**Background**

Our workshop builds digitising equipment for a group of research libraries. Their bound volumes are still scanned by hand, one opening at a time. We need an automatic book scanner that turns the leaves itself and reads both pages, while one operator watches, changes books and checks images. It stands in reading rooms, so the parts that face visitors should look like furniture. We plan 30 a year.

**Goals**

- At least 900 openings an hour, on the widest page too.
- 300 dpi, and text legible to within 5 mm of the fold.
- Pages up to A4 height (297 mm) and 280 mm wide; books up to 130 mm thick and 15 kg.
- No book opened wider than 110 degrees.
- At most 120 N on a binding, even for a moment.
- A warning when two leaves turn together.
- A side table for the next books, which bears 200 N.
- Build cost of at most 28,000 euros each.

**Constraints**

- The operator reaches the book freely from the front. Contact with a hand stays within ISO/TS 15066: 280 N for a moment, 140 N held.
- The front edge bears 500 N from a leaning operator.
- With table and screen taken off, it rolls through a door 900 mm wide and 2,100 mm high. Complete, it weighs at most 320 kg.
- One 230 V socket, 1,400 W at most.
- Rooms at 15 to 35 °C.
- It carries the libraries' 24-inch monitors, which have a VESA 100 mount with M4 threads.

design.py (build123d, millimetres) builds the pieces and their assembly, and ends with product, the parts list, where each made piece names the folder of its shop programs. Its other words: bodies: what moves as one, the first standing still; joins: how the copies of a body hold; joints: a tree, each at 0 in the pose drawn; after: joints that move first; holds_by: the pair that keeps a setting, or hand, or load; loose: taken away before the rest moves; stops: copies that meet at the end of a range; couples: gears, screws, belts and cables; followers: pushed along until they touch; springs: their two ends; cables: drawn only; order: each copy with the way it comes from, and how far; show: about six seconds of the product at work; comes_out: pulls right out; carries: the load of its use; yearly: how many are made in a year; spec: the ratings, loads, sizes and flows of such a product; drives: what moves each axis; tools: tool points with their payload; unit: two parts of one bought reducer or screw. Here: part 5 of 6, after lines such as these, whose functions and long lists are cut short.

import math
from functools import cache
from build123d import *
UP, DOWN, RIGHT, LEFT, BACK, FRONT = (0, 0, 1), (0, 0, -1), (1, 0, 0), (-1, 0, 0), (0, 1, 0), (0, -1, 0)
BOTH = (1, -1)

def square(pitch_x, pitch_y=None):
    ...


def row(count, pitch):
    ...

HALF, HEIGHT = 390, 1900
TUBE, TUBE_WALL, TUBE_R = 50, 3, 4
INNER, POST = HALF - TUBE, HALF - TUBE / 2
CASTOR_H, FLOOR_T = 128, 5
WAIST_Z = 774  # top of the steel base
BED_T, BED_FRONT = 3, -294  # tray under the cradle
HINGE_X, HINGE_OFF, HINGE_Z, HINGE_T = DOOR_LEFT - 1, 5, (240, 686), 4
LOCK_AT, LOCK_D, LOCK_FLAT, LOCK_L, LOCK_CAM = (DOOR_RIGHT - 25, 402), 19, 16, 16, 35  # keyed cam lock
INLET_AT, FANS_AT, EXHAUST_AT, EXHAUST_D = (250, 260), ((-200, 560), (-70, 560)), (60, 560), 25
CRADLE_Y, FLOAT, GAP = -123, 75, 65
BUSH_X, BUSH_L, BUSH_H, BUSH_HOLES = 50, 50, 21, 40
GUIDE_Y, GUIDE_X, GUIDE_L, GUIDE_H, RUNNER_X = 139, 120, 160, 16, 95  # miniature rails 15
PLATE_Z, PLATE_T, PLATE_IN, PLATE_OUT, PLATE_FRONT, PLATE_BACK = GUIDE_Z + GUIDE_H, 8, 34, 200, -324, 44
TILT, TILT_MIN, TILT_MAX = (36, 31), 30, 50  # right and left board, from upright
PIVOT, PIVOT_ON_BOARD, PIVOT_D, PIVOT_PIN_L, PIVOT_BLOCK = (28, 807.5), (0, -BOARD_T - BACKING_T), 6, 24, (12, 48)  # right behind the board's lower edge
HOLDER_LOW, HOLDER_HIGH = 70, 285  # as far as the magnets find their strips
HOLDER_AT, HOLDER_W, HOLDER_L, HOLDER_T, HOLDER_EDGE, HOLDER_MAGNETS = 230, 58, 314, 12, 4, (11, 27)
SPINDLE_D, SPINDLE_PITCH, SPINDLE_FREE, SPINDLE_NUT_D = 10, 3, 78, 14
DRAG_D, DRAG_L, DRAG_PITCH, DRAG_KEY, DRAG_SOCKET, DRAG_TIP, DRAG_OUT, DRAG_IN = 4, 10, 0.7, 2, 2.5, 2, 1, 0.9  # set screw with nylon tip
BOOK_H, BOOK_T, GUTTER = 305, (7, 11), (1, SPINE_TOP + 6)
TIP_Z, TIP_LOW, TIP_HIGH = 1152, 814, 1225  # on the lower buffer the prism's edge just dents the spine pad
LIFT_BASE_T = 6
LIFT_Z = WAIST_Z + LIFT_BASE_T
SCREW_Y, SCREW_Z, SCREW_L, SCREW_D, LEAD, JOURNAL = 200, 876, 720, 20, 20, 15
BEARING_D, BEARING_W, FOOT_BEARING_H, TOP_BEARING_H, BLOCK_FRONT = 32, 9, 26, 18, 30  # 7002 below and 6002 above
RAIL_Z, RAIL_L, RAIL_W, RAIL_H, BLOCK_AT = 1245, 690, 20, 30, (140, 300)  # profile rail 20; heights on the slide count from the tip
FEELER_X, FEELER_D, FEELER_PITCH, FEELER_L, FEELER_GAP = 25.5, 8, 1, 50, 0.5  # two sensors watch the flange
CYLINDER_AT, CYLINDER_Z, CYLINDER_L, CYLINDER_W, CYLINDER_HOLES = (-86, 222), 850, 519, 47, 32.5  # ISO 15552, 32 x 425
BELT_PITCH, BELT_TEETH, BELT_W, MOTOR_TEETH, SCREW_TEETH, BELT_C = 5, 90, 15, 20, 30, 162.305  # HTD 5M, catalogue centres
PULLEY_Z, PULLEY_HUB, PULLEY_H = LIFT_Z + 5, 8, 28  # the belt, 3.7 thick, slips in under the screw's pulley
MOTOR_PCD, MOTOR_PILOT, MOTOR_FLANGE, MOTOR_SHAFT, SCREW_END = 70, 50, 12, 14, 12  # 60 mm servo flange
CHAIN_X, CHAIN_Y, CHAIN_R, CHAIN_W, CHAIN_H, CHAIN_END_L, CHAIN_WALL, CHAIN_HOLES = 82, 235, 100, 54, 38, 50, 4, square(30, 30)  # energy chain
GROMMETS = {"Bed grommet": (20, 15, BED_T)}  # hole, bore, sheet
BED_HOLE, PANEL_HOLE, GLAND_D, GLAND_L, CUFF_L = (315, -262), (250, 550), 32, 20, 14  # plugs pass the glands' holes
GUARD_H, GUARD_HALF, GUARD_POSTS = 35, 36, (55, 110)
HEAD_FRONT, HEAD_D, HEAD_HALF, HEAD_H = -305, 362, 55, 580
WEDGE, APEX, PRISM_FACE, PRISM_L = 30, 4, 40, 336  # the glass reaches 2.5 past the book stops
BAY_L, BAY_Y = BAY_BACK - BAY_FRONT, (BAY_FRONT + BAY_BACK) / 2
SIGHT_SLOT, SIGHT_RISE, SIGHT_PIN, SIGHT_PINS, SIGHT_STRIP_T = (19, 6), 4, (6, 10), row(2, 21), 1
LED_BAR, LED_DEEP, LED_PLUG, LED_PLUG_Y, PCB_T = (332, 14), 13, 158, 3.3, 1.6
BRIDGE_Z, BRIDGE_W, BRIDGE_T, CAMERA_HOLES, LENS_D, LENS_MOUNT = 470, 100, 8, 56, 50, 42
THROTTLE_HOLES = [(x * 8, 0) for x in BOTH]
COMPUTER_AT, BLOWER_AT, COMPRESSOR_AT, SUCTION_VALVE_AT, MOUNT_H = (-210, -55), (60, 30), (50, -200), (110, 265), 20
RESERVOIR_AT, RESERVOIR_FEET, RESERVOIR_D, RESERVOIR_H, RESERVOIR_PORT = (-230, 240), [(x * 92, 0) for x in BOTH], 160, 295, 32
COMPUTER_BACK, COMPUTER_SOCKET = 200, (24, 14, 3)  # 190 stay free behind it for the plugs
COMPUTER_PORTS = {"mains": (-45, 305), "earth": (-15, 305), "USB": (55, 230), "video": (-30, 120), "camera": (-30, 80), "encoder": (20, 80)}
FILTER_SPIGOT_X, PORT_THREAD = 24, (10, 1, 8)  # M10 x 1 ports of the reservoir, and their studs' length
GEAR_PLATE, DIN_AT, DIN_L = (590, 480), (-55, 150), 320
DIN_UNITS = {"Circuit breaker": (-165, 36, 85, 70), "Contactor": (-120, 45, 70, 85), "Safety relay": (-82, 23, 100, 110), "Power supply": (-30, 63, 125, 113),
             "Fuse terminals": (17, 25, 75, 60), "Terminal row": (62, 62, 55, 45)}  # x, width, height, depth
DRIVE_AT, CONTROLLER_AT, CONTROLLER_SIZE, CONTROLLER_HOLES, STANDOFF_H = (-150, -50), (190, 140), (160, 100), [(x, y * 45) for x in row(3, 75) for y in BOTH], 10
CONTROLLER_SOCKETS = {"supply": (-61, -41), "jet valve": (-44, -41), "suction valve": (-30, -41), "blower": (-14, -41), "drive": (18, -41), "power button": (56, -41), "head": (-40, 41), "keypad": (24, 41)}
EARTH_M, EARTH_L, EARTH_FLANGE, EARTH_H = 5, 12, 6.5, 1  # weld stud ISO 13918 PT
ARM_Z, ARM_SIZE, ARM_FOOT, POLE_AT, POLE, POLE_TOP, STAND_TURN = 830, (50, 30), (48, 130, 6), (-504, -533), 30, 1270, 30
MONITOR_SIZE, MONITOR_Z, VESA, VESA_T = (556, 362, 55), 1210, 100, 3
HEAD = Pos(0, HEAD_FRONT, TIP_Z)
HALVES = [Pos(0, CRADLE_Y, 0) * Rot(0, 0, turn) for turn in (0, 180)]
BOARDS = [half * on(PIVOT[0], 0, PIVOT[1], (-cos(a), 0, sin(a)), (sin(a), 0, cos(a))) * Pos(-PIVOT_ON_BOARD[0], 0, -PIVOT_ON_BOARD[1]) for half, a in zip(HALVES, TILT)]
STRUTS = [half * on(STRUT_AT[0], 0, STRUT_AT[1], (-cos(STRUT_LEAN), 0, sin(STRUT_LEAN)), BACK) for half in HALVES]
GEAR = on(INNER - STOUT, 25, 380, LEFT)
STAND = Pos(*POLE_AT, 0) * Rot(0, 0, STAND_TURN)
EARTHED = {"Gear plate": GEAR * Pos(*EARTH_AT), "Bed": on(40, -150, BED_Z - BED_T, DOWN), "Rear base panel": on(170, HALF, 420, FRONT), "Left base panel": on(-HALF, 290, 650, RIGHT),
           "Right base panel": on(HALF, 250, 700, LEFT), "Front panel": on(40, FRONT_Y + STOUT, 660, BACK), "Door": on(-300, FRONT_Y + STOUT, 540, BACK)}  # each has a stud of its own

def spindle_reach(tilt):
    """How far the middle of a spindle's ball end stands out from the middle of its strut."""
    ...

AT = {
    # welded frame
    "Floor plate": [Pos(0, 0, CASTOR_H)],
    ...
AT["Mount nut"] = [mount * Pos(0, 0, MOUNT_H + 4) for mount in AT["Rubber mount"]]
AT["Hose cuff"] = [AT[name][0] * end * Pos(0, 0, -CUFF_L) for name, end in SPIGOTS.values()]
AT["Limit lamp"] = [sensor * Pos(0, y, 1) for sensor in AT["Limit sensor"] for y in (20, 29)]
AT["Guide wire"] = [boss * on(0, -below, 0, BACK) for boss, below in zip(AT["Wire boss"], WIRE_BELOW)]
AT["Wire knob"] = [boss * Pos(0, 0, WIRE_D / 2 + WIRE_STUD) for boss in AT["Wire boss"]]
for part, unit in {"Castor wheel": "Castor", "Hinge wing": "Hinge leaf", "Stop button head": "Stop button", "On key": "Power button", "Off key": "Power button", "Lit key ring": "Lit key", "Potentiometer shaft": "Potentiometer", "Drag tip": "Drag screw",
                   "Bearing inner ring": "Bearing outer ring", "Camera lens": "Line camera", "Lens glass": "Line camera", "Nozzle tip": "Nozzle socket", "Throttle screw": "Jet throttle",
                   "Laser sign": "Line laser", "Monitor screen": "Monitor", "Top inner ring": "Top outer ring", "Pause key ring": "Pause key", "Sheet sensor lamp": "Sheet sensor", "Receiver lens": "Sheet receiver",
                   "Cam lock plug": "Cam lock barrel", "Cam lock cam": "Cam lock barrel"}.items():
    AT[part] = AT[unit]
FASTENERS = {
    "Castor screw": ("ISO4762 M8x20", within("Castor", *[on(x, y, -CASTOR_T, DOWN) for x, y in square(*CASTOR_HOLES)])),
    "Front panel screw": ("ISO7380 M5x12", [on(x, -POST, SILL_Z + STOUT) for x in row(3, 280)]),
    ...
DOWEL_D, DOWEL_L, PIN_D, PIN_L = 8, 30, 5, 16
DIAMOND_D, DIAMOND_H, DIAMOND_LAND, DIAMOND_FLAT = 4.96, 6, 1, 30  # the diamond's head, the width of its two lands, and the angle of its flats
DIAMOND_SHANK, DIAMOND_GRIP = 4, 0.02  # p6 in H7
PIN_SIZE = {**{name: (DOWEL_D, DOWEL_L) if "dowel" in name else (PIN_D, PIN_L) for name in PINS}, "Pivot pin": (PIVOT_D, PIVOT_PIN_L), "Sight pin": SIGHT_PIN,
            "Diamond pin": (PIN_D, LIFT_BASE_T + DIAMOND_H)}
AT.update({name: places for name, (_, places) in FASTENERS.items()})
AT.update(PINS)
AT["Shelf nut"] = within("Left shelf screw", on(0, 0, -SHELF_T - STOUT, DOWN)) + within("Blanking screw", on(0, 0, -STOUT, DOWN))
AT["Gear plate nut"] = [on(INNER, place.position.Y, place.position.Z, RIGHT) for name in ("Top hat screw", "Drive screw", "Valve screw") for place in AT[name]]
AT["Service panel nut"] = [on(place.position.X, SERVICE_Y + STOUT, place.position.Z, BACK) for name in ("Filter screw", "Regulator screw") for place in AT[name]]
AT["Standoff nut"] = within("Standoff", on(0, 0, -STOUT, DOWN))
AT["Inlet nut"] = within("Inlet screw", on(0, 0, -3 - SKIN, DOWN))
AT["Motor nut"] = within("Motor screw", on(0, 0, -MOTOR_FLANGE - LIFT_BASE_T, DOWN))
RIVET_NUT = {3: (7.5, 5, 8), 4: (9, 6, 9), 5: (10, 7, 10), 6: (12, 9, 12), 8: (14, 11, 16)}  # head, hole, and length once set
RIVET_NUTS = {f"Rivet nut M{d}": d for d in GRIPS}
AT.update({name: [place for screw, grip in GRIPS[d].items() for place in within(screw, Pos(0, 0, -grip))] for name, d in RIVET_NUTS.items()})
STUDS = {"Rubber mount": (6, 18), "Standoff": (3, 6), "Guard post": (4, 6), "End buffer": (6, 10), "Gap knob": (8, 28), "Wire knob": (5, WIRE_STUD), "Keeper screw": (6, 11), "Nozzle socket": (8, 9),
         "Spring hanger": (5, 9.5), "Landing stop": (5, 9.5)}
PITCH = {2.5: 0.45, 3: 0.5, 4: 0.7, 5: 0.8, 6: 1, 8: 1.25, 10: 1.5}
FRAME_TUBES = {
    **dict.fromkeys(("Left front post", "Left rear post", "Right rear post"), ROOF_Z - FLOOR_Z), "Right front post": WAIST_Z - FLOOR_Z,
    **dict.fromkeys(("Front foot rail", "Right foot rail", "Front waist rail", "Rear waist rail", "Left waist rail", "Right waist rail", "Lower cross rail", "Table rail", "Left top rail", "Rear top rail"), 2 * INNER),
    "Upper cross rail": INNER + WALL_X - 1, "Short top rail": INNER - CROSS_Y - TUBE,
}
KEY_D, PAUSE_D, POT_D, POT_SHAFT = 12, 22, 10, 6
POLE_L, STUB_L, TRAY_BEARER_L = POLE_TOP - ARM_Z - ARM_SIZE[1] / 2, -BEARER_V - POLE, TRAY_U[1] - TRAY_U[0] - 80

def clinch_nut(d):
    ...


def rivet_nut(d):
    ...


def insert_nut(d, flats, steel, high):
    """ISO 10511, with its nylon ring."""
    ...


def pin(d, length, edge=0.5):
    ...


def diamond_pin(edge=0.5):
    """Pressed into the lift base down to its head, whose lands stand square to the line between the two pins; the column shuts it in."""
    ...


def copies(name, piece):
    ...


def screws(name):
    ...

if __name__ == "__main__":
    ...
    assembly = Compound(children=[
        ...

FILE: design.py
        *screws("Fascia wood screw"),  # Fascia wood screw
        *screws("Inlet screw"),  # Inlet screw
        *screws("Fan screw"),  # Fan screw
        *screws("Wall foot screw"),  # Wall foot screw
        *screws("Top screw"),  # Top screw
        *screws("Deck screw"),  # Deck screw
        *screws("Deck post screw"),  # Deck post screw
        *screws("Bearer screw"),  # Bearer screw
        *screws("Keypad screw"),  # Keypad screw
        *screws("Dial set screw"),  # Dial set screw
        *screws("Left shelf screw"),  # Left shelf screw
        *screws("Blanking screw"),  # Blanking screw
        *screws("Right shelf screw"),  # Right shelf screw
        *screws("Shaft block screw"),  # Shaft block screw
        *screws("Shaft set screw"),  # Shaft set screw
        *screws("Bush screw"),  # Bush screw
        *screws("Gap rail screw"),  # Gap rail screw
        *screws("Gap runner screw"),  # Gap runner screw
        *screws("Anvil screw"),  # Anvil screw
        *screws("Spine screw"),  # Spine screw
        *screws("Tongue screw"),  # Tongue screw
        *screws("Pivot block screw"),  # Pivot block screw
        *screws("Strut screw"),  # Strut screw
        *screws("Spindle set screw"),  # Spindle set screw
        *screws("Backing screw"),  # Backing screw
        *screws("Frame screw"),  # Frame screw
        *screws("Upper board screw"),  # Upper board screw
        *screws("Lift base screw"),  # Lift base screw
        *screws("Column foot screw"),  # Column foot screw
        *screws("Column top screw"),  # Column top screw
        *screws("Tie screw"),  # Tie screw
        *screws("Lift rail screw"),  # Lift rail screw
        *screws("Lift runner screw"),  # Lift runner screw
        *screws("Nut bracket screw"),  # Nut bracket screw
        *screws("Foot bearing screw"),  # Foot bearing screw
        *screws("Top bearing screw"),  # Top bearing screw
        *screws("Bearing cover screw"),  # Bearing cover screw
        *screws("Screen screw"),  # Screen screw
        *screws("Motor screw"),  # Motor screw
        *screws("Motor set screw"),  # Motor set screw
        *screws("Pulley set screw"),  # Pulley set screw
        *screws("Cylinder screw"),  # Cylinder screw
        *screws("Guard screw"),  # Guard screw
        *screws("Shield screw"),  # Shield screw
        *screws("Distributor screw"),  # Distributor screw
        *screws("Outrigger screw"),  # Outrigger screw
        *screws("Cheek rear screw"),  # Cheek rear screw
        *screws("Cheek front screw"),  # Cheek front screw
        *screws("Hose clamp screw"),  # Hose clamp screw
        *screws("Hose guide screw"),  # Hose guide screw
        *screws("Chain screw"),  # Chain screw
        *screws("Face screw"),  # Face screw
        *screws("Tip screw"),  # Tip screw
        *screws("Name screw"),  # Name screw
        *screws("Sight screw"),  # Sight screw
        *screws("Side screw"),  # Side screw
        *screws("Lid screw"),  # Lid screw
        *screws("Prism screw"),  # Prism screw
        *screws("Duct screw"),  # Duct screw
        *screws("Guide screw"),  # Guide screw
        *screws("Guide ear screw"),  # Guide ear screw
        *screws("LED screw"),  # LED screw
        *screws("Bridge screw"),  # Bridge screw
        *screws("Camera screw"),  # Camera screw
        *screws("Manifold screw"),  # Manifold screw
        *screws("Fitting screw"),  # Fitting screw
        *screws("Computer screw"),  # Computer screw
        *screws("Filter screw"),  # Filter screw
        *screws("Suction valve screw"),  # Suction valve screw
        *screws("Reservoir screw"),  # Reservoir screw
        *screws("Gear plate screw"),  # Gear plate screw
        *screws("Top hat screw"),  # Top hat screw
        *screws("Drive screw"),  # Drive screw
        *screws("Board screw"),  # Board screw
        *screws("Valve screw"),  # Valve screw
        *screws("Regulator screw"),  # Regulator screw
        *screws("Table screw"),  # Table screw
        *screws("Table foot screw"),  # Table foot screw
        *screws("Gun holder screw"),  # Gun holder screw
        *screws("Arm screw"),  # Arm screw
        *screws("Tray screw"),  # Tray screw
        *screws("Monitor screw"),  # Monitor screw
        *copies("Post dowel", pin(DOWEL_D - 0.1, DOWEL_L, 1)),  # Post dowel
        *copies("Wall dowel", pin(DOWEL_D - 0.1, DOWEL_L, 1)),  # Wall dowel
        *copies("Beam dowel", pin(DOWEL_D - 0.1, DOWEL_L, 1)),  # Beam dowel
        *copies("Corner dowel", pin(DOWEL_D - 0.1, DOWEL_L, 1)),  # Corner dowel
        *copies("Column pin", pin(PIN_D, PIN_L)),  # Column pin
        *copies("Diamond pin", diamond_pin()),  # Diamond pin
        *copies("Cheek pin", pin(PIN_D, PIN_L)),  # Cheek pin
        *copies("Block pin", pin(PIN_D, PIN_L)),  # Block pin
        *copies("Sight pin", pin(*SIGHT_PIN)),  # Sight pin
        *copies("Pivot pin", pin(PIVOT_D, PIVOT_PIN_L)),  # Pivot pin
        *copies("Shelf nut", clinch_nut(5)),  # Shelf nut
        *copies("Gear plate nut", clinch_nut(4)),  # Gear plate nut
        *copies("Service panel nut", clinch_nut(4)),  # Service panel nut
        *copies("Standoff nut", clinch_nut(3)),  # Standoff nut
        *copies("Inlet nut", insert_nut(3, 5.5, 2.4, 4)),  # Inlet nut
        *copies("Motor nut", insert_nut(5, 8, 4.7, 6.2)),  # Motor nut
        *copies("Rivet nut M3", rivet_nut(3)),  # Rivet nut M3
        *copies("Rivet nut M4", rivet_nut(4)),  # Rivet nut M4
        *copies("Rivet nut M5", rivet_nut(5)),  # Rivet nut M5
        *copies("Rivet nut M6", rivet_nut(6)),  # Rivet nut M6
        *copies("Rivet nut M8", rivet_nut(8)),  # Rivet nut M8
    ])

# ---------------------------------------------------------------- product

TUBE_STEEL, SHEET_STEEL, ALLOY, STAINLESS = "mild steel S235", "steel DC01", "aluminium 6061-T6", "stainless steel 304"
BLACK, ANODISED, BRIGHT = "#1b1c1f paint", "black anodised", "aluminium"

MADE = {
    (TUBE_STEEL, BLACK): ["Floor plate", "Left front post", "Right front post", "Left rear post", "Right rear post", "Front foot rail", "Right foot rail", "Plain foot rail", "Front waist rail", "Rear waist rail",
                          "Left waist rail", "Right waist rail", "Lower cross rail", "Table rail", "Left top rail", "Rear top rail", "Upper cross rail", "Short top rail", "Bed", "Door strike", "Table bearer",
                          "Table brace", "Table foot bar", "Arm foot", "Inner arm", "Outer arm", "Monitor pole", "Tray stub", "Tray bearer", "Monitor plate", "Backing plate", "Lift base", "Column tie", "Wire boss",
                          "Table rib", "Left shelf", "Right shelf", "Deck bearer"],
    (SHEET_STEEL, BLACK): ["Door jamb", "Front panel", "Door", "Left base panel", "Right base panel", "Rear base panel", "Left wall", "Rear hood panel", "Left chamber wall", "Right chamber wall", "Fascia",
                           "Table top", "Gun holder", "Hose clamp", "Hose guide", "Belt guard", "Belt shield", "Service panel"],
    (SHEET_STEEL, "blackened steel"): ["Panel shim", "Column shim", "Shaft shim"],
    (TUBE_STEEL, "blackened steel"): ["Tongue"],
    (SHEET_STEEL, "zinc steel"): ["Gear plate", "Short strip", "Long strip"],
    (ALLOY, ANODISED): ["Keypad plate", "Dial", "Carriage plate", "Anvil", "Right half plate", "Left half plate", "Pivot block", "Strut", "Backing frame", "Saddle", "Nut bracket", "Foot bearing block", "Bearing cover",
                        "Top bearing block", "Outrigger", "Cheek", "Front frame", "Rear frame", "Prism holder", "Suction duct", "Camera bridge", "Manifold", "Column", "Guide sheet",
                        "Screw screen", "Hose spigot"],
    (ALLOY, "#454a50 paint"): ["Face plate"],
    (ALLOY, BRIGHT): ["Shaft block", "Cylinder foot", "Nozzle bracket"],
    (ALLOY, "#56626e paint"): ["Name plate"],
    ("aluminium 5052-H32", ANODISED): ["Head side", "Head lid", "Keyboard tray"],
    (STAINLESS, "stainless steel"): ["Start bezel", "Step bezel", "Pause bezel", "Guide wire", "Clamp bar", "Tip cap", "Sight strip", "Leaf deflector", "Bearing spacer", "Rod bush"],
    ("spring steel", "steel"): ["Landing spring"],
    ("phosphor bronze", "bronze"): ["Pivot bush"],
    ("walnut", "teak"): ["Wooden post", "Wooden beam", "Apron", "Batten", "Deck post", "Bearer leg", "Spine bar", "Book stop"],
    ("walnut", "rosewood"): ["Cover holder"],
    ("plywood", "teak"): ["Wooden wall", "Wooden top", "Deck"],
    ("plywood", "oak"): ["Lower board", "Upper board"],
    ("felt", "#202022 plastic"): ["Spine cloth"],
    ("foam", "#202022 plastic"): ["Spine pad"],
    ("rubber NBR", "black rubber"): ["Stop sleeve"],
    ("silicone", "#c8c4bc plastic"): ["Prism pad"],
    ("FR4", "white plastic"): ["LED bar"],
    ("FR4", "green plastic"): ["Controller board"],
}


def tapped(d, z0, z1, spots=((0, 0),), male=False, pitch=None):
    """Threads along z of a bought part."""
    return [{"male": male, "d": d, "pitch": pitch or PITCH[d], "from": [x, y, z0], "to": [x, y, z1]} for x, y in spots]


def cross_thread(d, start, end, male=False):
    return [{"male": male, "d": d, "pitch": PITCH[d], "from": list(start), "to": list(end)}]


def bought(name, finish, grams, threads=None, **words):
    return {"bought": name, "finish": finish, "grams": grams, **({"threads": threads} if threads else {}), **words}


CASTOR = "braked apparatus castor, PU wheel 100, holes 80 x 60, 150 kg"
HINGE = "screw-on hinge 40 x 40, zinc, tapped M4"
STOP = "emergency stop button 22 mm, two NC contacts 230 V 6 A"
POWER = "twin push button 22 mm with lamp, 24 V"
LIT_KEY, PAUSE = "push button 12 mm with green ring light, 24 V", "push button 22 mm with red ring light, stainless, 24 V"
POT = "potentiometer 10k, 6 mm shaft, M10 bush"
MINI_GUIDE, LIFT_GUIDE = "profile rail and carriage miniature 15, 160 long", "profile rail and carriage 20, standard, 690 long"
BALL_SCREW = "ball screw and nut with wipers 20 x 20, 720 of thread, ends machined"
SERVO = "AC servo motor 230 V 400 W, 1.27 Nm, 3.8 Nm peak, 3000 rpm, 60 mm flange, keyed shaft, 17 bit absolute safety encoder, 24 V brake"
CYLINDER = "ISO air cylinder 32 x 425, low friction"
CAMERA = "colour area camera 24 V 8 W, 5120 x 512 pixels, read as two lines, with lens"
NOZZLE, THROTTLE, LASER = "swivel air nozzle M8", "flow control valve for 4 mm tube, two outlets", "line laser 24 V 1 mW, class 2"
MONITOR = "monitor 24 inch 230 V 30 W, VESA 100"
SPINDLE = "lead screw Tr10x3 with ball end and flanged nut"
DRAG = "set screw with nylon tip M4 x 10, socket 2"
LOCK, PAIR = "keyed cam lock 19 x 16, barrel 16 long, cranked cam 35", "angular contact ball bearing 7002, 15 x 32 x 9, sealed, matched as a pair"
LIMIT, SHEET_SENSOR, RECEIVER = "magnetic cylinder sensor 24 V with two lamps and slot clip", "optical leaf sensor 24 V with red lamp", "double-sheet light receiver 24 V, analogue, with angled lens"
AIR_HOSE = "coiled PU air hose 5 x 3 with steel kink guards"
BRIGHT_SCREWS = ("Face screw", "Tip screw", "Name screw", "Sight screw", "Side screw", "Left shelf screw", "Right shelf screw", "Blanking screw", "Deck screw", "Keypad screw")
DARK, STEEL = "black plastic", "steel"

BOUGHT = {
    "Castor": bought(CASTOR, "zinc steel", 620), "Castor wheel": bought(CASTOR, "dark grey plastic", 300),
    "Hinge leaf": bought(HINGE, BLACK, 26, tapped(4, 0, HINGE_T, [(-13, y * 12) for y in BOTH])),
    "Hinge wing": bought(HINGE, BLACK, 22, tapped(4, 0, HINGE_T, [(13, y * 12) for y in BOTH])),
    "Door magnet": {"bought": "MAGNET 12x4"}, "Holder magnet": {"bought": "MAGNET 8x3"},
    "Cam lock barrel": bought(LOCK, "chrome", 18, tapped(LOCK_D, -1, -LOCK_L, male=True, pitch=1)), "Cam lock plug": bought(LOCK, "chrome", 16), "Cam lock cam": bought(LOCK, "zinc steel", 13),
    "Cam lock nut": bought("panel nut M19 x 1", "zinc steel", 3, tapped(LOCK_D, 0, 3, pitch=1)),
    "Exhaust spigot": bought("bulkhead hose spigot M25 x 1.5, 22 mm", DARK, 9, tapped(EXHAUST_D, 0, -12, male=True, pitch=1.5)), "Exhaust nut": bought("gland nut M25 x 1.5", DARK, 3, tapped(EXHAUST_D, 0, 6, pitch=1.5)),
    "Sound foam": bought("self-adhesive acoustic foam 260 x 620 x 25", "#2c2e2c plastic", 120, material="foam"),
    "Stop button": bought(STOP, "yellow plastic", 45, tapped(22, 0, -13, male=True, pitch=1)), "Stop button head": bought(STOP, "red plastic", 8),
    "Power button": bought(POWER, "#c9ccc8 plastic", 50, tapped(22, 0, -13, male=True, pitch=1)), "On key": bought(POWER, "#17a35a plastic", 2), "Off key": bought(POWER, "#d2402a plastic", 2),
    "Button nut": bought("fixing ring M22 x 1", DARK, 3, tapped(22, 0, 6, pitch=1)),
    "Mains inlet": bought("IEC C14 inlet 250 V 10 A with filter, switch and fuse", DARK, 90),
    "Fan": bought("fan 120 x 120 x 25, 24 V 7 W, 190 m3/h, corners tapped M4", DARK, 160, tapped(4, 0, 25, square(105))),
    "Lit key": bought(LIT_KEY, "stainless steel", 9, tapped(KEY_D, 0, -13, male=True, pitch=1)), "Lit key ring": bought(LIT_KEY, "#6cf02c plastic", 0.1),
    "Lit key nut": bought("panel nut M12 x 1", "zinc steel", 1.4, tapped(KEY_D, 0, 3, pitch=1)),
    "Pause key": bought(PAUSE, "stainless steel", 30, tapped(PAUSE_D, 0, -13, male=True, pitch=1)), "Pause key ring": bought(PAUSE, "#d2402a plastic", 0.2),
    "Pause key nut": bought("panel nut M22 x 1", "zinc steel", 4, tapped(PAUSE_D, 0, 3, pitch=1)),
    "Potentiometer": bought(POT, "zinc steel", 13, tapped(POT_D, 7, 0, male=True, pitch=0.75)), "Potentiometer shaft": bought(POT, STEEL, 4),
    "Potentiometer nut": bought("panel nut M10 x 0.75", "zinc steel", 1, tapped(POT_D, 0, 2, pitch=0.75)),
    "Wire knob": bought("star knob 20, stud M5 x 10", DARK, 5, tapped(5, 0, -STUDS["Wire knob"][1], male=True)),
    "Cradle shaft": bought("hardened and ground shaft 20 h6 x 400", STEEL, 985),
    "Ball bush": bought("housed linear ball bush 20, block 54 x 50 x 41, 882 N", BRIGHT, 255, tapped(6, 0, 12, square(BUSH_HOLES))),
    "Gap rail": bought(MINI_GUIDE, STEEL, 150), "Gap runner": bought(MINI_GUIDE, STEEL, 59, tapped(3, GUIDE_H, GUIDE_H - 4, square(20, 25))),
    "Gap knob": bought("star knob DIN 6336, 50, aluminium, stud M8 x 28", BRIGHT, 95, tapped(8, 0, -STUDS["Gap knob"][1], male=True)),
    "Keeper screw": bought("shoulder screw ISO 7379 8 x 16, M6", STEEL, 13, tapped(6, 0, -STUDS["Keeper screw"][1], male=True)),
    "Spring hanger": bought("shoulder screw ISO 7379 6 x 60, M5", STEEL, 17, tapped(5, 0, -STUDS["Spring hanger"][1], male=True)),
    "Landing stop": bought("shoulder screw ISO 7379 6 x 30, M5", STEEL, 10, tapped(5, 0, -STUDS["Landing stop"][1], male=True)),
    "Touch sensor": bought("inductive sensor M8 x 1, 24 V, 1.5 mm", "stainless steel", 16, tapped(FEELER_D, 0, FEELER_L, male=True, pitch=FEELER_PITCH)),
    "Overrun switch": bought("inductive safety switch M8 x 1, 24 V, 3.5 mm, two channels", "stainless steel", 16, tapped(FEELER_D, 0, FEELER_L, male=True, pitch=FEELER_PITCH)),

    "Warning tape": bought("self-adhesive warning tape 14 x 320", "#e3a81c plastic", 2, material="PVC"),
    "Spindle": bought(SPINDLE, "stainless steel", 42), "Spindle nut": bought(SPINDLE, "bronze", 12),
    "Spindle knob": bought("star knob 40, stainless, bore 8, with set screw hole", "stainless steel", 95, cross_thread(3, (0, -8, 6), (0, -4, 6))),
    "Drag screw": bought(DRAG, "blackened steel", 0.61, tapped(DRAG_D, DRAG_OUT, DRAG_L, male=True)), "Drag tip": bought(DRAG, "white plastic", 0.007, material="pa66"),
    "Book": bought("bound book 305 x 230", "#e9e4d2 paint", 850, material="card", prop=True),
    "Lift rail": bought(LIFT_GUIDE, STEEL, 1520), "Lift runner": bought(LIFT_GUIDE, STEEL, 300, tapped(5, RAIL_H, RAIL_H - 7.5, square(36, 32))),
    "Ball screw": bought(BALL_SCREW, STEEL, 1900, tapped(JOURNAL, -41, -2 * BEARING_W - 9, male=True, pitch=1)), "Ball nut": bought(BALL_SCREW, STEEL, 400),
    "Bearing outer ring": bought(PAIR, STEEL, 20), "Bearing inner ring": bought(PAIR, STEEL, 10), "Top outer ring": {"bought": "BEARING 6002"}, "Top inner ring": {"bought": "BEARING 6002"},
    "Motor key": bought("parallel key DIN 6885 A 5 x 5 x 16", STEEL, 3), "Screw key": bought("parallel key DIN 6885 A 4 x 4 x 20", STEEL, 2.4),
    "Lock nut": bought("self-locking bearing nut M15 x 1", "blackened steel", 11, tapped(JOURNAL, 0, 6, pitch=1)),
    "Circlip": bought("external circlip DIN 471 15 x 1", "blackened steel", 1, flexible=True),
    "End buffer": bought("rubber buffer 20 x 25, stud M6 x 10", "black rubber", 16, tapped(6, 0, -STUDS["End buffer"][1], male=True)),
    "Servo motor": bought(SERVO, BLACK, 1700), "Servo rotor": bought(SERVO, STEEL, 82),
    "Motor pulley": bought("timing pulley HTD 5M, 20 teeth, 15 wide, bore 14 with keyway", BRIGHT, 45, cross_thread(4, (13, 0, PULLEY_HUB / 2), (MOTOR_SHAFT / 2, 0, PULLEY_HUB / 2))),
    "Screw pulley": bought("timing pulley HTD 5M, 30 teeth, 15 wide, bore 12 with keyway", BRIGHT, 100, cross_thread(4, (14, 0, PULLEY_HUB / 2), (SCREW_END / 2, 0, PULLEY_HUB / 2))),
    "Timing belt": bought("timing belt round-tooth 5 mm, 15 wide, endless, 450 long, 90 teeth", "black rubber", 27, material="rubber", flexible=True),
    "Balance cylinder": bought(CYLINDER, BRIGHT, 1200, tapped(6, 0, 16, square(CYLINDER_HOLES))), "Piston rod": bought(CYLINDER, STEEL, 480, tapped(10, 22, 0, male=True, pitch=1.25)),
    "Shelf nut": {"bought": "CLINCH M5"}, "Gear plate nut": {"bought": "CLINCH M4"}, "Service panel nut": {"bought": "CLINCH M4"}, "Standoff nut": {"bought": "CLINCH M3"}, "Earth nut": {"bought": "ISO4032 M5"},
    "Earth stud": bought("weld stud M5 x 12, ISO 13918 PT, steel 4.8, copper plated", "copper plated steel", 1.62, tapped(EARTH_M, 2, EARTH_L, male=True), material=TUBE_STEEL),
    **{name: bought(f"blind rivet nut M{d}, countersunk head, steel", "zinc steel", round(0.055 * d ** 2.2, 1), tapped(d, d + 2 - RIVET_NUT[d][2], -RIVET_NUT[d][2])) for name, d in RIVET_NUTS.items()},
    "Cable gland": bought("cable gland M32 x 1.5, long thread, split insert for three leads", DARK, 32, tapped(GLAND_D, 0, -GLAND_L, male=True, pitch=1.5)),
    "Gland nut": bought("gland nut M32 x 1.5", DARK, 5, tapped(GLAND_D, 0, 7, pitch=1.5)),
    "Chain end": bought("end bracket of energy chain 54 x 38, radius 100, with strain relief", DARK, 30, tapped(4, 0, CHAIN_WALL, CHAIN_HOLES)),
    "Hose cuff": bought("rubber end cuff for suction hose 22", "black rubber", 4, material="rubber"),
    "Air reservoir": bought("air reservoir 5 l, 10 bar, with foot, drain, 6 mm push-in fitting and two ports M10 x 1", "#8e9296 paint", 2800,
                            tapped(PORT_THREAD[0], RESERVOIR_H, RESERVOIR_H - 11, [(0, y * RESERVOIR_PORT) for y in BOTH], pitch=PORT_THREAD[1])),
    "Check valve": bought("non-return valve M10 x 1, 6 mm push-in", "chrome", 22, tapped(PORT_THREAD[0], 0, -PORT_THREAD[2], male=True, pitch=PORT_THREAD[1])),
    "Pressure switch": bought("pressure switch 24 V, M10 x 1, 0.5 to 2 bar", "zinc steel", 70, tapped(PORT_THREAD[0], 0, -PORT_THREAD[2], male=True, pitch=PORT_THREAD[1])),
    "Earth lug": bought("earth ring terminal M5, 2.5 mm2", "chrome", 1.5), "Earth lock washer": bought("serrated lock washer DIN 6798 M5", "zinc steel", 0.4),
    **{name: bought(f"cable grommet {hole} x {inner} for {t:g} mm sheet", "black rubber", round(0.014 * hole ** 1.7, 1), material="rubber") for name, (hole, inner, t) in GROMMETS.items()},
    "Head distributor": bought("terminal block 24 V 4 A in a junction box, seven ways", DARK, 25),
    "Guard post": bought("hexagon standoff M4 x 35, male and female", "zinc steel", 11, tapped(4, 0, -STUDS["Guard post"][1], male=True) + tapped(4, GUARD_H, GUARD_H - 10)),
    **dict.fromkeys(("Base washer", "Tie washer"), bought("extra large washer ISO 7094 M6, 22 x 2", "zinc steel", 5.4)),
    "Rod nut": {"bought": "ISO4035 M10x1.25"}, "Sensor nut": {"bought": "ISO4035 M8x1"}, "Nozzle nut": {"bought": "ISO4035 M8"},
    "Mount nut": {"bought": "ISO7040 M6"}, "Motor nut": {"bought": "ISO7040 M5"}, "Inlet nut": {"bought": "ISO10511 M3"},
    "Limit sensor": bought(LIMIT, DARK, 4), "Limit lamp": bought(LIMIT, "#f2a01a plastic", 0.01),
    "Prism": bought("quartz glass prism 60 degrees, 40 x 336, ends ground to tenons", "clear", 515, material="glass"),
    "Prism seal": bought("self-adhesive foam strip 3 x 1.5", "#202022 plastic", 0.2, material="foam"), "Side seal": bought("self-adhesive foam strip 5 x 6", "#202022 plastic", 1, material="foam"),
    "Line camera": bought(CAMERA, ANODISED, 480, tapped(4, 0, 8, square(CAMERA_HOLES)) + tapped(LENS_MOUNT, 0, 8, pitch=1)),
    "Camera lens": bought(CAMERA, ANODISED, 190, tapped(LENS_MOUNT, 0, 6, male=True, pitch=1)), "Lens glass": bought(CAMERA, "clear", 25, material="glass"),
    "Nozzle socket": bought(NOZZLE, BRIGHT, 12, tapped(8, 0, -STUDS["Nozzle socket"][1], male=True)), "Nozzle tip": bought(NOZZLE, DARK, 6),
    "Jet throttle": bought(THROTTLE, DARK, 30, tapped(3, 0, 6.8, THROTTLE_HOLES) + cross_thread(6, (15, 0, 10), (3, 0, 10))),
    "Throttle screw": bought(THROTTLE, "chrome", 14, cross_thread(6, (15, 0, 10), (5, 0, 10), True)),
    "Sheet sensor": bought(SHEET_SENSOR, "#c9ccc8 plastic", 6, tapped(3, 0, 8, [(0, y * 4) for y in BOTH])), "Sheet sensor lamp": bought(SHEET_SENSOR, "#e02818 plastic", 0.02),
    "Sheet receiver": bought(RECEIVER, DARK, 10, tapped(3, 0, 8, [(0, y * 4) for y in BOTH])), "Receiver lens": bought(RECEIVER, "chrome", 3),
    "Line laser": bought(LASER, DARK, 20, tapped(3, 0, 8, [(x * 4, 0) for x in BOTH])), "Laser sign": bought(LASER, "#f2c21a plastic", 0.2),
    "Computer": bought("tower computer 230 V 250 W with frame grabber", "#303236 paint", 9000),
    "Blower": bought("side channel blower 230 V 370 W, 80 m3/h, with speed input and relief valve", "#8e9296 paint", 11000),
    "Compressor": bought("oil-free compressor 230 V 200 W, 6 bar, with receiver, pressure switch and safety valve", "#8e9296 paint", 9000),
    "Dust filter": bought("vacuum line filter with removable cartridge, 22 mm spigots", "#303236 paint", 1400),
    "Suction valve": bought("vacuum solenoid valve 3/2, 24 V 12 W, 30 ms, 22 mm spigots", BRIGHT, 900),
    "Rubber mount": bought("rubber mount 20 x 20, two studs M6 x 18", "black rubber", 21, tapped(6, 0, -STUDS["Rubber mount"][1], male=True) + tapped(6, MOUNT_H, MOUNT_H + STUDS["Rubber mount"][1], male=True)),
    "Top hat rail": bought("top hat rail EN 60715, 35 x 7.5 x 320", "zinc steel", 105),
    "Circuit breaker": bought("circuit breaker 230 V C10, two poles, with rail clip", "#d6d6d2 plastic", 220),
    "Contactor": bought("contactor 230 V 12 A, coil 24 V, with rail clip", "#8e9296 plastic", 300),
    "Safety relay": bought("safety relay 24 V, two channels, with rail clip", "#e8c020 plastic", 190),
    "Power supply": bought("power supply 230 V to 24 V 10 A, with rail clip", BRIGHT, 1000),
    "Fuse terminals": bought("four two-level fuse terminals 24 V with 0 V return, links 5 x 20, three T 1 A and one T 4 A, with rail clip", "#3a3c40 plastic", 90),
    "Terminal row": bought("twelve terminals 2.5 mm2, six of them earth, with rail clip", "#8e9296 plastic", 110),
    "Servo drive": bought("servo drive 230 V 400 W, 2.8 A, 8.4 A peak, with safe torque off, safely limited speed and torque, safe position and direction, limit inputs and brake output", "#303236 plastic", 900),
    "Standoff": bought("hexagon standoff M3 x 10, male and female", "brass", 2, tapped(3, 0, -STUDS["Standoff"][1], male=True) + tapped(3, STANDOFF_H, STANDOFF_H - 6)),
    "Jet valve": bought("solenoid valve 3/2, 24 V 3 W, 6 mm push-in", BRIGHT, 130),
    "Regulator": bought("relieving filter regulator with gauge and locking knob, 0.5 to 6 bar, 6 mm push-in", BRIGHT, 260),
    "Air gun": bought("air blow gun, 5 mm push-in", "#c9d2dc plastic", 70),
    "Coiled hose": bought(AIR_HOSE, DARK, 60, material="TPU", flexible=True, tube=5), "Kink guard": bought(AIR_HOSE, "stainless steel", 7),
    "Air outlet": bought("bulkhead push-in fitting M12, 5 mm tube", "chrome", 22, tapped(12, 0, -11, male=True, pitch=1)),
    "Outlet nut": bought("bulkhead nut M12 x 1", "chrome", 4, tapped(12, 0, 4, pitch=1)),
    "Monitor": bought(MONITOR, "#7d8088 plastic", 3600, tapped(4, 0, 10, square(VESA))), "Monitor screen": bought(MONITOR, "#10141a plastic", 600),
    "Keyboard": bought("USB keyboard", DARK, 550), "Mouse": bought("USB mouse", DARK, 90),
    **{name: {"bought": standard, **({"finish": "stainless steel"} if name in BRIGHT_SCREWS else {})} for name, (standard, _) in FASTENERS.items()},
    **{name: bought("beech dowel 8 x 30", "beech", 1, material="beech") if "dowel" in name else {"bought": f"ISO2338 {d}x{length}"} for name, (d, length) in PIN_SIZE.items() if name != "Diamond pin"},
    "Diamond pin": bought(f"diamond locating pin, hardened steel, shank {DIAMOND_SHANK} p6 x {LIFT_BASE_T}, head {DIAMOND_D} x {DIAMOND_H}", "steel", 1),
}


def each(*names):
    return [f"{name}-{k + 1}" for name in names for k in range(len(AT[name]))]


def half_of(side, *names):
    """The right (0) or left (1) half of the copies."""
    return [copy for name in names for k, copy in enumerate(each(name)) if 2 * k // len(AT[name]) == side]


def place_of(copy):
    name, number = copy.rsplit("-", 1)
    return AT[name][int(number) - 1]


def point(place, *xyz):
    return [round(v, 3) for v in (place * Pos(*xyz or (0, 0, 0))).position]


def heading(place, way=UP):
    return [round(b - a, 6) + 0 for a, b in zip(place.position, (place * Pos(*way)).position)]


def joined(how, names, *others):
    """Joins each copy of the names to the nearest copy of each of the others."""
    return [[copy, min(each(other), key=lambda c: (place_of(c).position - place_of(copy).position).length), how] for copy in each(*names.split(", ")) for other in others]


def pairs(how, firsts, seconds):
    """Joins copies in step; several of the first may share one of the second."""
    firsts, seconds = each(firsts), each(seconds)
    return [[copy, seconds[k * len(seconds) // len(firsts)], how] for k, copy in enumerate(firsts)]


RIVETED = {**{name: (TUBE / 2, TUBE / 2, length) for name, length in FRAME_TUBES.items()}, "Floor plate": (HALF, HALF, FLOOR_T), "Bed": (POST, -BED_FRONT, BED_T), "Tray bearer": (POLE / 2, POLE / 2, TRAY_BEARER_L)}


def wall_of(nut):
    """The tube or plate in which a rivet nut is set."""
    for name, (half_x, half_y, length) in RIVETED.items():
        x, y, z = point(AT[name][0].inverse() * place_of(nut), 0, 0, -1)
        if abs(x) < half_x and abs(y) < half_y and 0 < z < length:
            return f"{name}-1"


def put(copies, way=None, travel=100):
    """One step; the way is a direction, or a list of moves."""
    step = {"put": [copies] if isinstance(copies, str) else copies}
    if way:
        step.update({"path": [list(move) for move in way]} if isinstance(way[0], (tuple, list)) else {"from": list(way), "travel": travel})
    return step


def fit(*names, way=UP, travel=100):
    """Steps for copies that each come in along an axis of their own."""
    steps = []
    for name in names:
        ways = {}
        for copy in each(name) if isinstance(name, str) else name:
            ways.setdefault(tuple(heading(place_of(copy), way)), []).append(copy)
        steps += [put(copies, direction, travel) for direction, copies in ways.items()]
    return steps


def group(name, steps, way, travel=100):
    return [{"group": name, "steps": steps}, put("@" + name, way, travel)]


def unit_steps(names, way=UP, travel=100):
    """The parts of a bought unit go in together."""
    return [put(list(parts), heading(place_of(parts[0]), way), travel) for parts in zip(*map(each, names))]


def earth_set(name):
    return [f"{part}-{list(EARTHED).index(name) + 1}" for part in ("Earth stud", "Earth lug", "Earth lock washer", "Earth nut")]


def earth_steps(name):
    return fit(*[[copy] for copy in earth_set(name)], travel=20)


def lead(d, *stations, finish="black rubber"):
    """A cable or tube through stations (point, direction) on the frame, or (point, direction, body)."""
    return {"d": d, "finish": finish, "through": [[body[0] if body else "frame", [round(v, 2) for v in at], list(way)] for at, way, *body in stations]}


def gear(u, v, w):
    return point(GEAR, u, v, w)


def terminal(name, side, along=0):
    """The upper (1) or lower (-1) wire entry of a unit on the top hat rail."""
    u, _, high, deep = DIN_UNITS[name]
    return gear(u + along, DIN_AT[1] + side * high / 2, deep / 2)


FUSES = dict(zip(("relay", "board", "fan 1", "fan 2"), row(4, 6)))


def fuse(name):
    """The outlet of a branch's fuse."""
    return terminal("Fuse terminals", -1, FUSES[name])


def over(first, second, side, clear):
    """A wire from unit to unit along the rail, above (1) or below (-1) them."""
    top = gear(0, DIN_AT[1] + side * clear, 0)[2]
    way = (0, math.copysign(1, second[1] - first[1]), 0)
    return lead(3, (first, (0, 0, side)), ([(first[0] + second[0]) / 2, (first[1] + second[1]) / 2, top], way), (second, (0, 0, -side)))


def in_head(x, y, z, way):
    return point(HEAD, x, y, z), way, "head"


CHAIN_LEADS = {"hose": (-10, 0), "camera": (7, -9), "head": (7, 0), "air": (7, 9), "overrun": (16, 0)}  # side by side in the chain


def chain(name):
    """A lead's way through the energy chain, from the slide to the column."""
    x, z, half = CHAIN_LEADS[name][0], CHAIN_H / 2 + CHAIN_LEADS[name][1], CHAIN_END_L / 2
    return [*[at("Chain end-1", x, y, z, BACK, "head") for y in (-half, half)], *[at("Chain end-2", -x, y, z, FRONT) for y in (half, -half)]]


HEAD_PIECES = ["Lift runner", "Saddle", "Nut bracket", "Spring hanger", "Landing spring", "Landing stop", "Touch sensor", "Overrun switch", "Sensor nut", "Piston rod", "Rod bush", "Rod nut", "Outrigger", "Cheek", "Hose clamp",
               "Face plate", "Sight strip", "Sight pin", "Leaf deflector", "Tip cap", "Name plate", "Front frame", "Rear frame", "Head side", "Head lid", "Prism holder", "Prism", "Prism pad", "Prism seal", "Side seal", "Suction duct", "Guide sheet", "LED bar",
               "Camera bridge", "Line camera", "Camera lens", "Lens glass", "Manifold", "Hose spigot", "Nozzle bracket", "Nozzle socket", "Nozzle tip", "Nozzle nut", "Jet throttle", "Throttle screw",
               "Sheet sensor", "Sheet sensor lamp", "Sheet receiver", "Receiver lens", "Line laser", "Laser sign", "Head distributor", "Lift runner screw", "Nut bracket screw", "Outrigger screw",
               "Cheek rear screw", "Cheek front screw", "Cheek pin", "Hose clamp screw", "Face screw", "Tip screw", "Name screw", "Sight screw", "Side screw", "Lid screw", "Prism screw", "Duct screw", "LED screw",
               "Bridge screw", "Camera screw", "Manifold screw", "Fitting screw", "Distributor screw", "Guide screw", "Guide ear screw"]
HALF_PIECES = ["Gap runner", "Gap runner screw", "Warning tape", "Pivot block", "Pivot block screw", "Pivot pin", "Strut", "Strut screw", "Spindle nut", "Drag screw", "Drag tip"]
BOARD_PIECES = ["Lower board", "Upper board", "Backing plate", "Backing frame", "Pivot bush", "Spine cloth", "Book stop", "Short strip", "Long strip", "Backing screw", "Frame screw", "Upper board screw"]
SIDES = ("right", "left")
DOOR_SCREWS = [copy for copy in each("Hinge screw") if place_of(copy).position.X > HINGE_X]
JAMB_SCREWS = [copy for copy in each("Hinge screw") if copy not in DOOR_SCREWS]
FRONT_OF_HEAD = [copy for copy in each("Duct screw", "Bridge screw") if place_of(copy).position.Y < HEAD_FRONT + BAY_Y]
BACK_OF_HEAD = [copy for copy in each("Duct screw", "Bridge screw") if copy not in FRONT_OF_HEAD]
UPRIGHT_NUTS = [([nut for nut in each("Rivet nut M5") if wall_of(nut) == rail and heading(place_of(nut)) == list(UP)], way)  # set from above, inside the frame
                for rail, way in (("Front foot rail-1", (0, -200, 0)), ("Right waist rail-1", (200, 0, 0)), ("Left waist rail-1", (-200, 0, 0)))]
LIFT_RANGE = [TIP_LOW - TIP_Z, TIP_HIGH - TIP_Z]
TIP_LANDED = GUTTER[1] - APEX  # the prism's edge lies in this book's gutter
BOOK_OUT = 600
RATIO = SCREW_TEETH / MOTOR_TEETH
THRUST = 2 * math.pi * RATIO * 0.9 / (LEAD / 1000)  # newtons for each newton metre of the motor


def stroke(start, end, speed, **others):
    """A steady run of the lift between two heights of the tip."""
    return {"move": {"lift": end - TIP_Z, **others}, "seconds": round(abs(end - start) / speed, 2), "steady": True}


def cradle_joints(k):
    side, way = SIDES[k], BOTH[k]
    return [
        {"name": f"{side} gap", "type": "slide", "on": "carriage", "moves": f"{side} half", "at": point(HALVES[k], RUNNER_X, 0, PLATE_Z), "axis": [way, 0, 0], "range": [0, GAP],
         "after": {"inner knob": 180, "outer knob": 180}, "holds_by": [("Tongue-1", "Left half plate-1")[k], ("Clamp bar-1", "Anvil-1")[k]]},
        {"name": f"{side} spindle", "type": "screw", "on": f"{side} half", "moves": f"{side} spindle", "at": point(STRUTS[k]), "axis": heading(STRUTS[k]), "pitch": SPINDLE_PITCH,
         "range": [round(360 * (spindle_reach(a) - spindle_reach(TILT[k])) / SPINDLE_PITCH) for a in (TILT_MAX, TILT_MIN)], "comes_out": True,
         "holds_by": [f"Drag tip-{k + 1}", f"Spindle-{k + 1}"]},
        {"name": f"{side} tilt", "type": "hinge", "on": f"{side} half", "moves": f"{side} board", "at": point(HALVES[k], PIVOT[0], 0, PIVOT[1]), "axis": [0, way, 0], "range": [TILT_MIN - TILT[k], TILT_MAX - TILT[k]]},
        {"name": f"{side} cover holder", "type": "slide", "on": f"{side} board", "moves": f"{side} holder", "at": point(BOARDS[k], HOLDER_AT, 0, 0), "axis": heading(BOARDS[k], RIGHT), "range": [HOLDER_LOW - HOLDER_AT, HOLDER_HIGH - HOLDER_AT],
         "after": {"book": BOOK_OUT}, "loose": True, "holds_by": [half_of(k, "Holder magnet")[0], half_of(k, "Long strip")[0]]},
    ]


def half_steps(k):
    def mine(*names):
        return half_of(k, *names)

    plate = ("Right half plate-1", "Left half plate-1")[k]
    board = [put(mine("Lower board")), *fit(mine("Backing frame"), way=DOWN), *fit(mine("Upper board")), *fit(mine("Upper board screw")),
             *group(f"{SIDES[k]} backing", [put(mine("Backing plate")), *fit(mine("Pivot bush"), way=DOWN, travel=20)], heading(BOARDS[k], DOWN)),
             *fit(mine("Backing screw"), mine("Frame screw"), mine("Spine cloth"), mine("Short strip"), mine("Long strip")), put(mine("Book stop"), BACK, 30)]
    half = [put(plate), put(mine("Pivot block"), heading(HALVES[k], LEFT)), put(mine("Strut"), UP), *fit(mine("Pivot block screw"), mine("Strut screw")), put(mine("Warning tape"), UP),
            put(mine("Spindle nut", "Spindle"), heading(STRUTS[k]), 120), *fit(mine("Spindle knob"), mine("Spindle set screw"), travel=25),
            put(mine("Drag screw", "Drag tip"), heading(AT["Drag screw"][k]), 25)]
    pins = [put(pin, [[-45 * v for v in heading(place_of(pin))], (0, 0, 400)]) for pin in mine("Pivot pin")]
    return [*group(f"{SIDES[k]} half", half, UP), *fit(mine("Gap runner screw"))], [*group(f"{SIDES[k]} board", board, UP, 400), *pins]


def pads_of(k):
    """The pads of the front (0) or rear (1) prism holder."""
    return [pad for pad in each("Prism pad") if (place_of(pad).position.Y > HEAD_FRONT + BAY_Y) == k]


def shaft_steps(k):
    def both_ends(name):
        return [put(copy, way, 200) for copy, way in zip(each(name)[k::2], (RIGHT, LEFT))]

    steps = [put(f"Cradle shaft-{k + 1}"), *both_ends("Ball bush"), *(fit("Stop sleeve", travel=120) if k else []), *both_ends("Shaft block"), *fit(each("Shaft set screw")[k::2])]
    return group(f"{('rear', 'front')[k]} shaft", steps, UP)


FRAME_STEPS = [
    put("Floor plate-1"), put(each("Left front post", "Right front post", "Left rear post", "Right rear post"), UP),
    put("Front foot rail-1", FRONT), put("Right foot rail-1", RIGHT), put("Plain foot rail-1", LEFT), put("Plain foot rail-2", BACK), put("Table rail-1", RIGHT),
    put("Front waist rail-1", FRONT), put("Rear waist rail-1", BACK), put("Left waist rail-1", LEFT), put("Right waist rail-1", RIGHT), put("Lower cross rail-1", UP),
    put("Left top rail-1", UP), put("Rear top rail-1", UP), put("Upper cross rail-1", UP), put("Short top rail-1", UP),
    put("Bed-1", [(0, 0, -40), (-800, 0, 0)]), put("Door jamb-1", LEFT), *earth_steps("Bed"),
    *group("service panel", [put("Service panel-1"), *fit("Service panel nut")], [(0, 0, -40), (0, -600, 0)]),
    *[put(nuts, [(0, 0, 30), way]) for nuts, way in UPRIGHT_NUTS],
    *fit(*[[nut for nut in each(name) if not any(nut in nuts for nuts, _ in UPRIGHT_NUTS)] for name in list(RIVET_NUTS)[1:]], "Bed grommet"),
    *unit_steps(("Castor", "Castor wheel"), DOWN), *fit("Castor screw", travel=150),
]
GEAR_STEPS = [
    put("Gear plate-1"), *earth_steps("Gear plate"), *fit("Gear plate nut", "Standoff nut"), *fit("Top hat rail", "Top hat screw"), *[put(each(name), BACK if k < 3 else FRONT, 320) for k, name in ((2, "Safety relay"), (1, "Contactor"), (0, "Circuit breaker"), (3, "Power supply"), (4, "Fuse terminals"), (5, "Terminal row"))],
    *fit("Servo drive", "Drive screw", "Standoff", "Controller board", "Board screw", "Jet valve", "Valve screw", travel=150),
]
BASE_STEPS = [
    *group("electrics", GEAR_STEPS, [(-6, 0, 0), (0, 0, 50), (0, 900, 0)]), *fit("Gear plate screw"),
    *fit("Rubber mount"), put("Blower-1", [(0, 0, 60), (0, 700, 0)]), put("Compressor-1", [(0, 0, 60), (0, -500, 0)]), *[put(nut, UP, 330) for nut in each("Mount nut")],
    put("Suction valve-1", [(0, 0, 60), (0, 300, 0)]), *fit("Suction valve screw"), *fit("Dust filter", "Filter screw", "Regulator", "Regulator screw", travel=250), *fit(each("Hose cuff")[1:-1], travel=16),
    put("Computer-1", [(0, 0, 60), (-500, 0, 0)]), *fit("Computer screw"),
    *group("front", [put("Front panel-1"), *earth_steps("Front panel"), put("Door strike-1", BACK), put("Door magnet-1", BACK), put(each("Stop button", "Stop button head"), FRONT), put(each("Power button", "On key", "Off key"), FRONT), *fit("Button nut")], FRONT, 200),
    put(each("Panel shim"), FRONT), *fit("Front panel screw", "Panel top screw", travel=30),
    *group("door", [put("Door-1"), *earth_steps("Door"), *unit_steps(("Hinge leaf", "Hinge wing")), *fit(DOOR_SCREWS)], [(0, -25, 0), (30, 0, 0), (0, -200, 0)]), *fit(JAMB_SCREWS, travel=30),
    put(each("Cam lock barrel", "Cam lock plug"), FRONT, 30), put("Cam lock nut-1", BACK, 20), put("Cam lock cam-1", BACK, 16),
]
SCREW_STEPS = [
    put(each("Ball screw", "Ball nut")), put("Nut bracket-1", UP, 400), put(each("Landing spring"), DOWN), *fit("Spring hanger", "Landing stop", "Touch sensor", "Overrun switch", "Sensor nut"),
    put("Bearing cover-1", DOWN), *[put([f"Bearing outer ring-{k}", f"Bearing inner ring-{k}"], way) for k, way in ((2, DOWN), (1, DOWN))],
    put("Foot bearing block-1", DOWN), *fit("Bearing cover screw"), put("Bearing spacer-1", DOWN), put("Lock nut-1", DOWN), *fit("Screw key", travel=10), put("Screw pulley-1", DOWN), *fit("Pulley set screw"),
    put("Top bearing block-1", UP), put(each("Top outer ring", "Top inner ring"), UP), put("Circlip-1", UP), *fit("End buffer", travel=20),
]
COLUMN_STEPS = [put("Column-1"), put(each("Block pin"), FRONT), *fit("Lift rail", "Lift rail screw"), put(each("Lift runner"), UP, 400), put("Saddle-1", FRONT), *fit("Lift runner screw"), put(each("Cheek pin"), FRONT)]
LIFT_STEPS = [
    put("Lift base-1", [(0, 0, 10), (0, 400, 0)]), *fit("Base washer", "Lift base screw"), put("Diamond pin-1", UP),
    *group("column", COLUMN_STEPS, [(0, 0, DIAMOND_H + 1), (0, 250, 0)]), put(each("Column pin"), DOWN), *fit("Column foot screw"), put("Column tie-1", BACK, 400),
    *[put(half_of(k, name), [(0, 0, -60), (40 * way, 0, 0), (0, -800, 0)]) for name in ("Tie washer", "Tie screw") for k, way in enumerate(BOTH)], put("Column shim-1", RIGHT), *fit("Column top screw"),
    *group("screw", SCREW_STEPS, [(0, -60, 0), (0, 0, 10), (-500, 0, 0)]), *fit("Foot bearing screw", "Top bearing screw", "Nut bracket screw", "Screw screen", "Screen screw"),
    put(each("Servo motor", "Servo rotor"), [(0, 0, -90), (0, 400, 0)]), put(each("Motor screw"), [(0, 0, -190), (0, 400, 0)]), *fit("Motor nut"), *fit("Motor key", travel=10), *fit("Motor pulley", "Motor set screw"),
    {"put": ["Timing belt-1"], "in_place": "threaded"},  # slipped under the screw's pulley and over the motor's
    put("Cylinder foot-1", LEFT, 400), put(each("Balance cylinder", "Piston rod"), [(0, 0, 10), (-400, 0, 0)]), put(each("Cylinder screw"), [(0, 0, -150), (0, 400, 0)]),
    *[put([sensor, *half_of(k, "Limit lamp")], RIGHT, 10) for k, sensor in enumerate(each("Limit sensor"))],
    put("Air reservoir-1", [(0, 0, 10), (-400, 0, 0)]), *fit("Reservoir screw", travel=320), *fit("Check valve", "Pressure switch", travel=20),
    *fit("Guard post", travel=15), put("Belt guard-1", [(0, 0, 8), (0, -700, 0)]), *fit("Guard screw"), put("Belt shield-1", [(0, 0, 2), (600, 0, 0)]), *fit("Shield screw"),
    put("Left chamber wall-1", [(0, -30, 0), (55, 0, 0), (0, 0, 1300)]), put("Right chamber wall-1", [(0, -30, 0), (0, 0, 1300)]), *fit("Chamber wall screw"),
]
CARRIAGE_STEPS = [
    put("Carriage plate-1"), put("Anvil-1", UP), *fit("Anvil screw"), put("Spine bar-1", UP), *fit("Spine screw", "Spine pad", "Gap rail", "Gap rail screw"), *fit("Gap runner", way=RIGHT, travel=150),
]
CRADLE_STEPS = [
    *fit("Shaft shim"), *shaft_steps(0), *shaft_steps(1), *fit("Shaft block screw"), *group("carriage", CARRIAGE_STEPS, UP), *fit("Bush screw"),
    *half_steps(0)[0], *half_steps(1)[0], *half_steps(0)[1], *half_steps(1)[1], *fit("Tongue", "Tongue screw", travel=40),
]
DECK_STEPS = [
    put("Deck-1"), put("Apron-1", FRONT), *group("bearer", [put("Deck bearer-1"), put(each("Bearer leg"), DOWN), *fit("Bearer screw")], DOWN),
    *group("keypad", [put("Keypad plate-1"), put(each("Start bezel", "Step bezel", "Pause bezel"), UP), *unit_steps(("Lit key", "Lit key ring")), *unit_steps(("Pause key", "Pause key ring")), *fit("Lit key nut", "Pause key nut"),
                      put(each("Potentiometer", "Potentiometer shaft"), DOWN), *fit("Potentiometer nut", "Dial", "Dial set screw")], UP), *fit("Keypad screw"),
]
HEAD_STEPS = [
    put("Rear frame-1"), put(each("Cheek"), BACK), *fit("Cheek front screw"), *fit(["Cable gland-2"], ["Gland nut-2"], "Head distributor", "Distributor screw"),
    *group("moving end", [put("Hose clamp-1"), *fit(["Chain end-1"], half_of(0, "Chain screw"))], RIGHT), *fit("Hose clamp screw"),
    *[step for k in (0, 1) for step in group(f"{SIDES[k]} duct", [put(half_of(k, "Suction duct")), *fit(half_of(k, "LED bar"), half_of(k, "LED screw"), half_of(k, "Side seal"))], FRONT, 350)],
    *group("camera", [put("Camera bridge-1"), put(each("Line camera", "Camera lens", "Lens glass"), UP), *fit("Camera screw")], FRONT, 350), *fit(BACK_OF_HEAD),
    put("Front frame-1", FRONT), *fit(FRONT_OF_HEAD), *group("prism", [put("Prism-1"), *fit("Prism seal")], DOWN),
    *[step for k, way in enumerate((FRONT, BACK)) for step in group(f"prism holder {k + 1}", [put(f"Prism holder-{k + 1}"), put(pads_of(k), UP, 30)], way, 20)],
    *fit("Prism screw", "Guide sheet", "Guide screw", "Guide ear screw"),
    put("Manifold-1", BACK, 250), put("Leaf deflector-1", [(0, -2, 0), (60, 0, 0)]), put("Hose spigot-1", UP, 50), put("Hose cuff-1", UP, 20),
    *group("nozzles", [put("Nozzle bracket-1"), *unit_steps(("Nozzle socket", "Nozzle tip")), *fit("Nozzle nut"), *unit_steps(("Jet throttle", "Throttle screw")),
                       *unit_steps(("Sheet sensor", "Sheet sensor lamp")), *unit_steps(("Sheet receiver", "Receiver lens")), *unit_steps(("Line laser", "Laser sign")), *fit("Fitting screw")], BACK, 250),
    *fit("Manifold screw"), put(each("Sight pin"), FRONT), *fit("Sight strip", "Sight screw", "Face plate", "Face screw", "Name plate", "Name screw"), put("Tip cap-1", DOWN), *fit("Tip screw"), *fit("Head side", way=RIGHT), *fit("Side screw", "Head lid", "Lid screw"),
]
WOOD_STEPS = [
    put("Wooden wall-1", RIGHT), *fit("Wall foot screw", travel=85), put(each("Post dowel"), FRONT), put("Wooden post-1", FRONT), put(each("Wall dowel", "Corner dowel"), UP),
    *group("top", [put("Wooden top-1"), put(each("Beam dowel"), FRONT), put("Wooden beam-1", FRONT)], UP), *fit("Top screw"),
]


def shelf_steps(k):
    steps = [put(("Right shelf-1", "Left shelf-1")[k]), put(half_of(k, "Wire boss"), BACK), *fit(half_of(k, "Guide wire"), travel=400), *fit(half_of(k, "Wire knob"))]
    return [*group(f"{SIDES[k]} shelf", steps, [(-60 * BOTH[k], 0, 0), (0, -500, 0)]), put(each(("Right shelf screw", "Left shelf screw")[k]), [((-50, 60)[k], 0, 0), (0, -600, 0)])]


COVER_STEPS = [
    *group("left wall", [put("Left wall-1"), *fit("Shelf nut", "Blanking screw")], LEFT), *fit("Left wall screw"), *shelf_steps(0), *shelf_steps(1), put("Fascia-1", FRONT), *fit("Fascia screw", "Fascia wood screw"),
    *group("left cover", [put("Left base panel-1"), *earth_steps("Left base panel"), *fit(["Cable gland-1"], ["Gland nut-1"])], LEFT), *fit("Left base screw"),
    *group("right cover", [put("Right base panel-1"), *earth_steps("Right base panel"), *fit("Air outlet", "Outlet nut")], RIGHT), *fit("Right base screw"),
    *group("rear cover", [put("Rear base panel-1"), *earth_steps("Rear base panel"), *fit("Mains inlet", "Inlet screw", "Inlet nut", "Fan", "Fan screw", "Exhaust spigot", "Exhaust nut", each("Hose cuff")[-1:])], BACK), *fit("Rear base screw"),
    *group("rear hood", [put("Rear hood panel-1"), *fit("Sound foam")], BACK), *fit("Rear hood screw"),
]
OUTFIT_STEPS = [
    *group("table", [put("Table top-1"), put(each("Table rib"), DOWN), put("Table bearer-1", DOWN), put(each("Table brace"), LEFT), put("Table foot bar-1", LEFT)], RIGHT), *fit("Table screw", "Table foot screw"),
    put("Gun holder-1", RIGHT), *fit("Gun holder screw"), put("Air gun-1", UP), {"put": ["Coiled hose-1"], "in_place": "threaded"}, {"put": each("Kink guard"), "along": "Coiled hose-1"},
    *group("stand", [put("Arm foot-1"), put("Inner arm-1", LEFT), put("Outer arm-1", LEFT), put("Monitor pole-1", UP), *fit("Tray stub"), put("Tray bearer-1", heading(STAND, FRONT)), *fit("Monitor plate")], LEFT), *fit("Arm screw"),
    *fit("Rivet nut M3", "Keyboard tray", "Tray screw"), *unit_steps(("Monitor", "Monitor screen")), *fit("Monitor screw", "Keyboard", "Mouse"),
    put("Book-1", [(0, 0, 60), (0, -500, 0)]),
    *[step for k in (0, 1) for step in group(f"{SIDES[k]} holder", [put(half_of(k, "Cover holder")), *fit(half_of(k, "Holder magnet"), way=DOWN)], [[round(25 * v, 3) for v in heading(BOARDS[k])], (0, -500, 0)])],
]

RAIL_JOINTS = {"Front foot rail-1": ("Left front", "Right front"), "Right foot rail-1": ("Right front", "Right rear"), "Plain foot rail-1": ("Left front", "Left rear"), "Plain foot rail-2": ("Left rear", "Right rear"),
               "Front waist rail-1": ("Left front", "Right front"), "Rear waist rail-1": ("Left rear", "Right rear"), "Left waist rail-1": ("Left front", "Left rear"), "Right waist rail-1": ("Right front", "Right rear"),
               "Table rail-1": ("Right front", "Right rear"), "Left top rail-1": ("Left front", "Left rear"), "Rear top rail-1": ("Left rear", "Right rear")}
PLUGS = [gear(DRIVE_AT[0], DRIVE_AT[1] + y, 135) for y in (-50, -10, 45)]  # of the servo drive: mains, motor, signals
BOARD_TOP = STANDOFF_H + PCB_T
AIR, EARTH = "blue plastic", "green plastic"


def socket(name):
    """The last station of a cable that is plugged into the controller board."""
    u, v = CONTROLLER_SOCKETS[name]
    return gear(CONTROLLER_AT[0] + u, CONTROLLER_AT[1] + v, BOARD_TOP), RIGHT


def at(copy, x, y, z, way, *body):
    """A station in a piece's own coordinates."""
    return point(place_of(copy), x, y, z), heading(place_of(copy), way), *body


def port(name, way):
    """A cable leaves a socket on the computer's back (BACK) or comes to it (FRONT)."""
    x, z = COMPUTER_PORTS[name]
    return at("Computer-1", x, COMPUTER_BACK + COMPUTER_SOCKET[2], z, way)


def lug(name, way=FRONT, *body):
    """The barrel of a piece's earth terminal."""
    return at(earth_set(name)[1], 0, -18, 2.5, way, *body)


def through_base(x, y):
    return ((x, y, LIFT_Z + 30), DOWN), ((x, y, WAIST_Z - 30), DOWN)
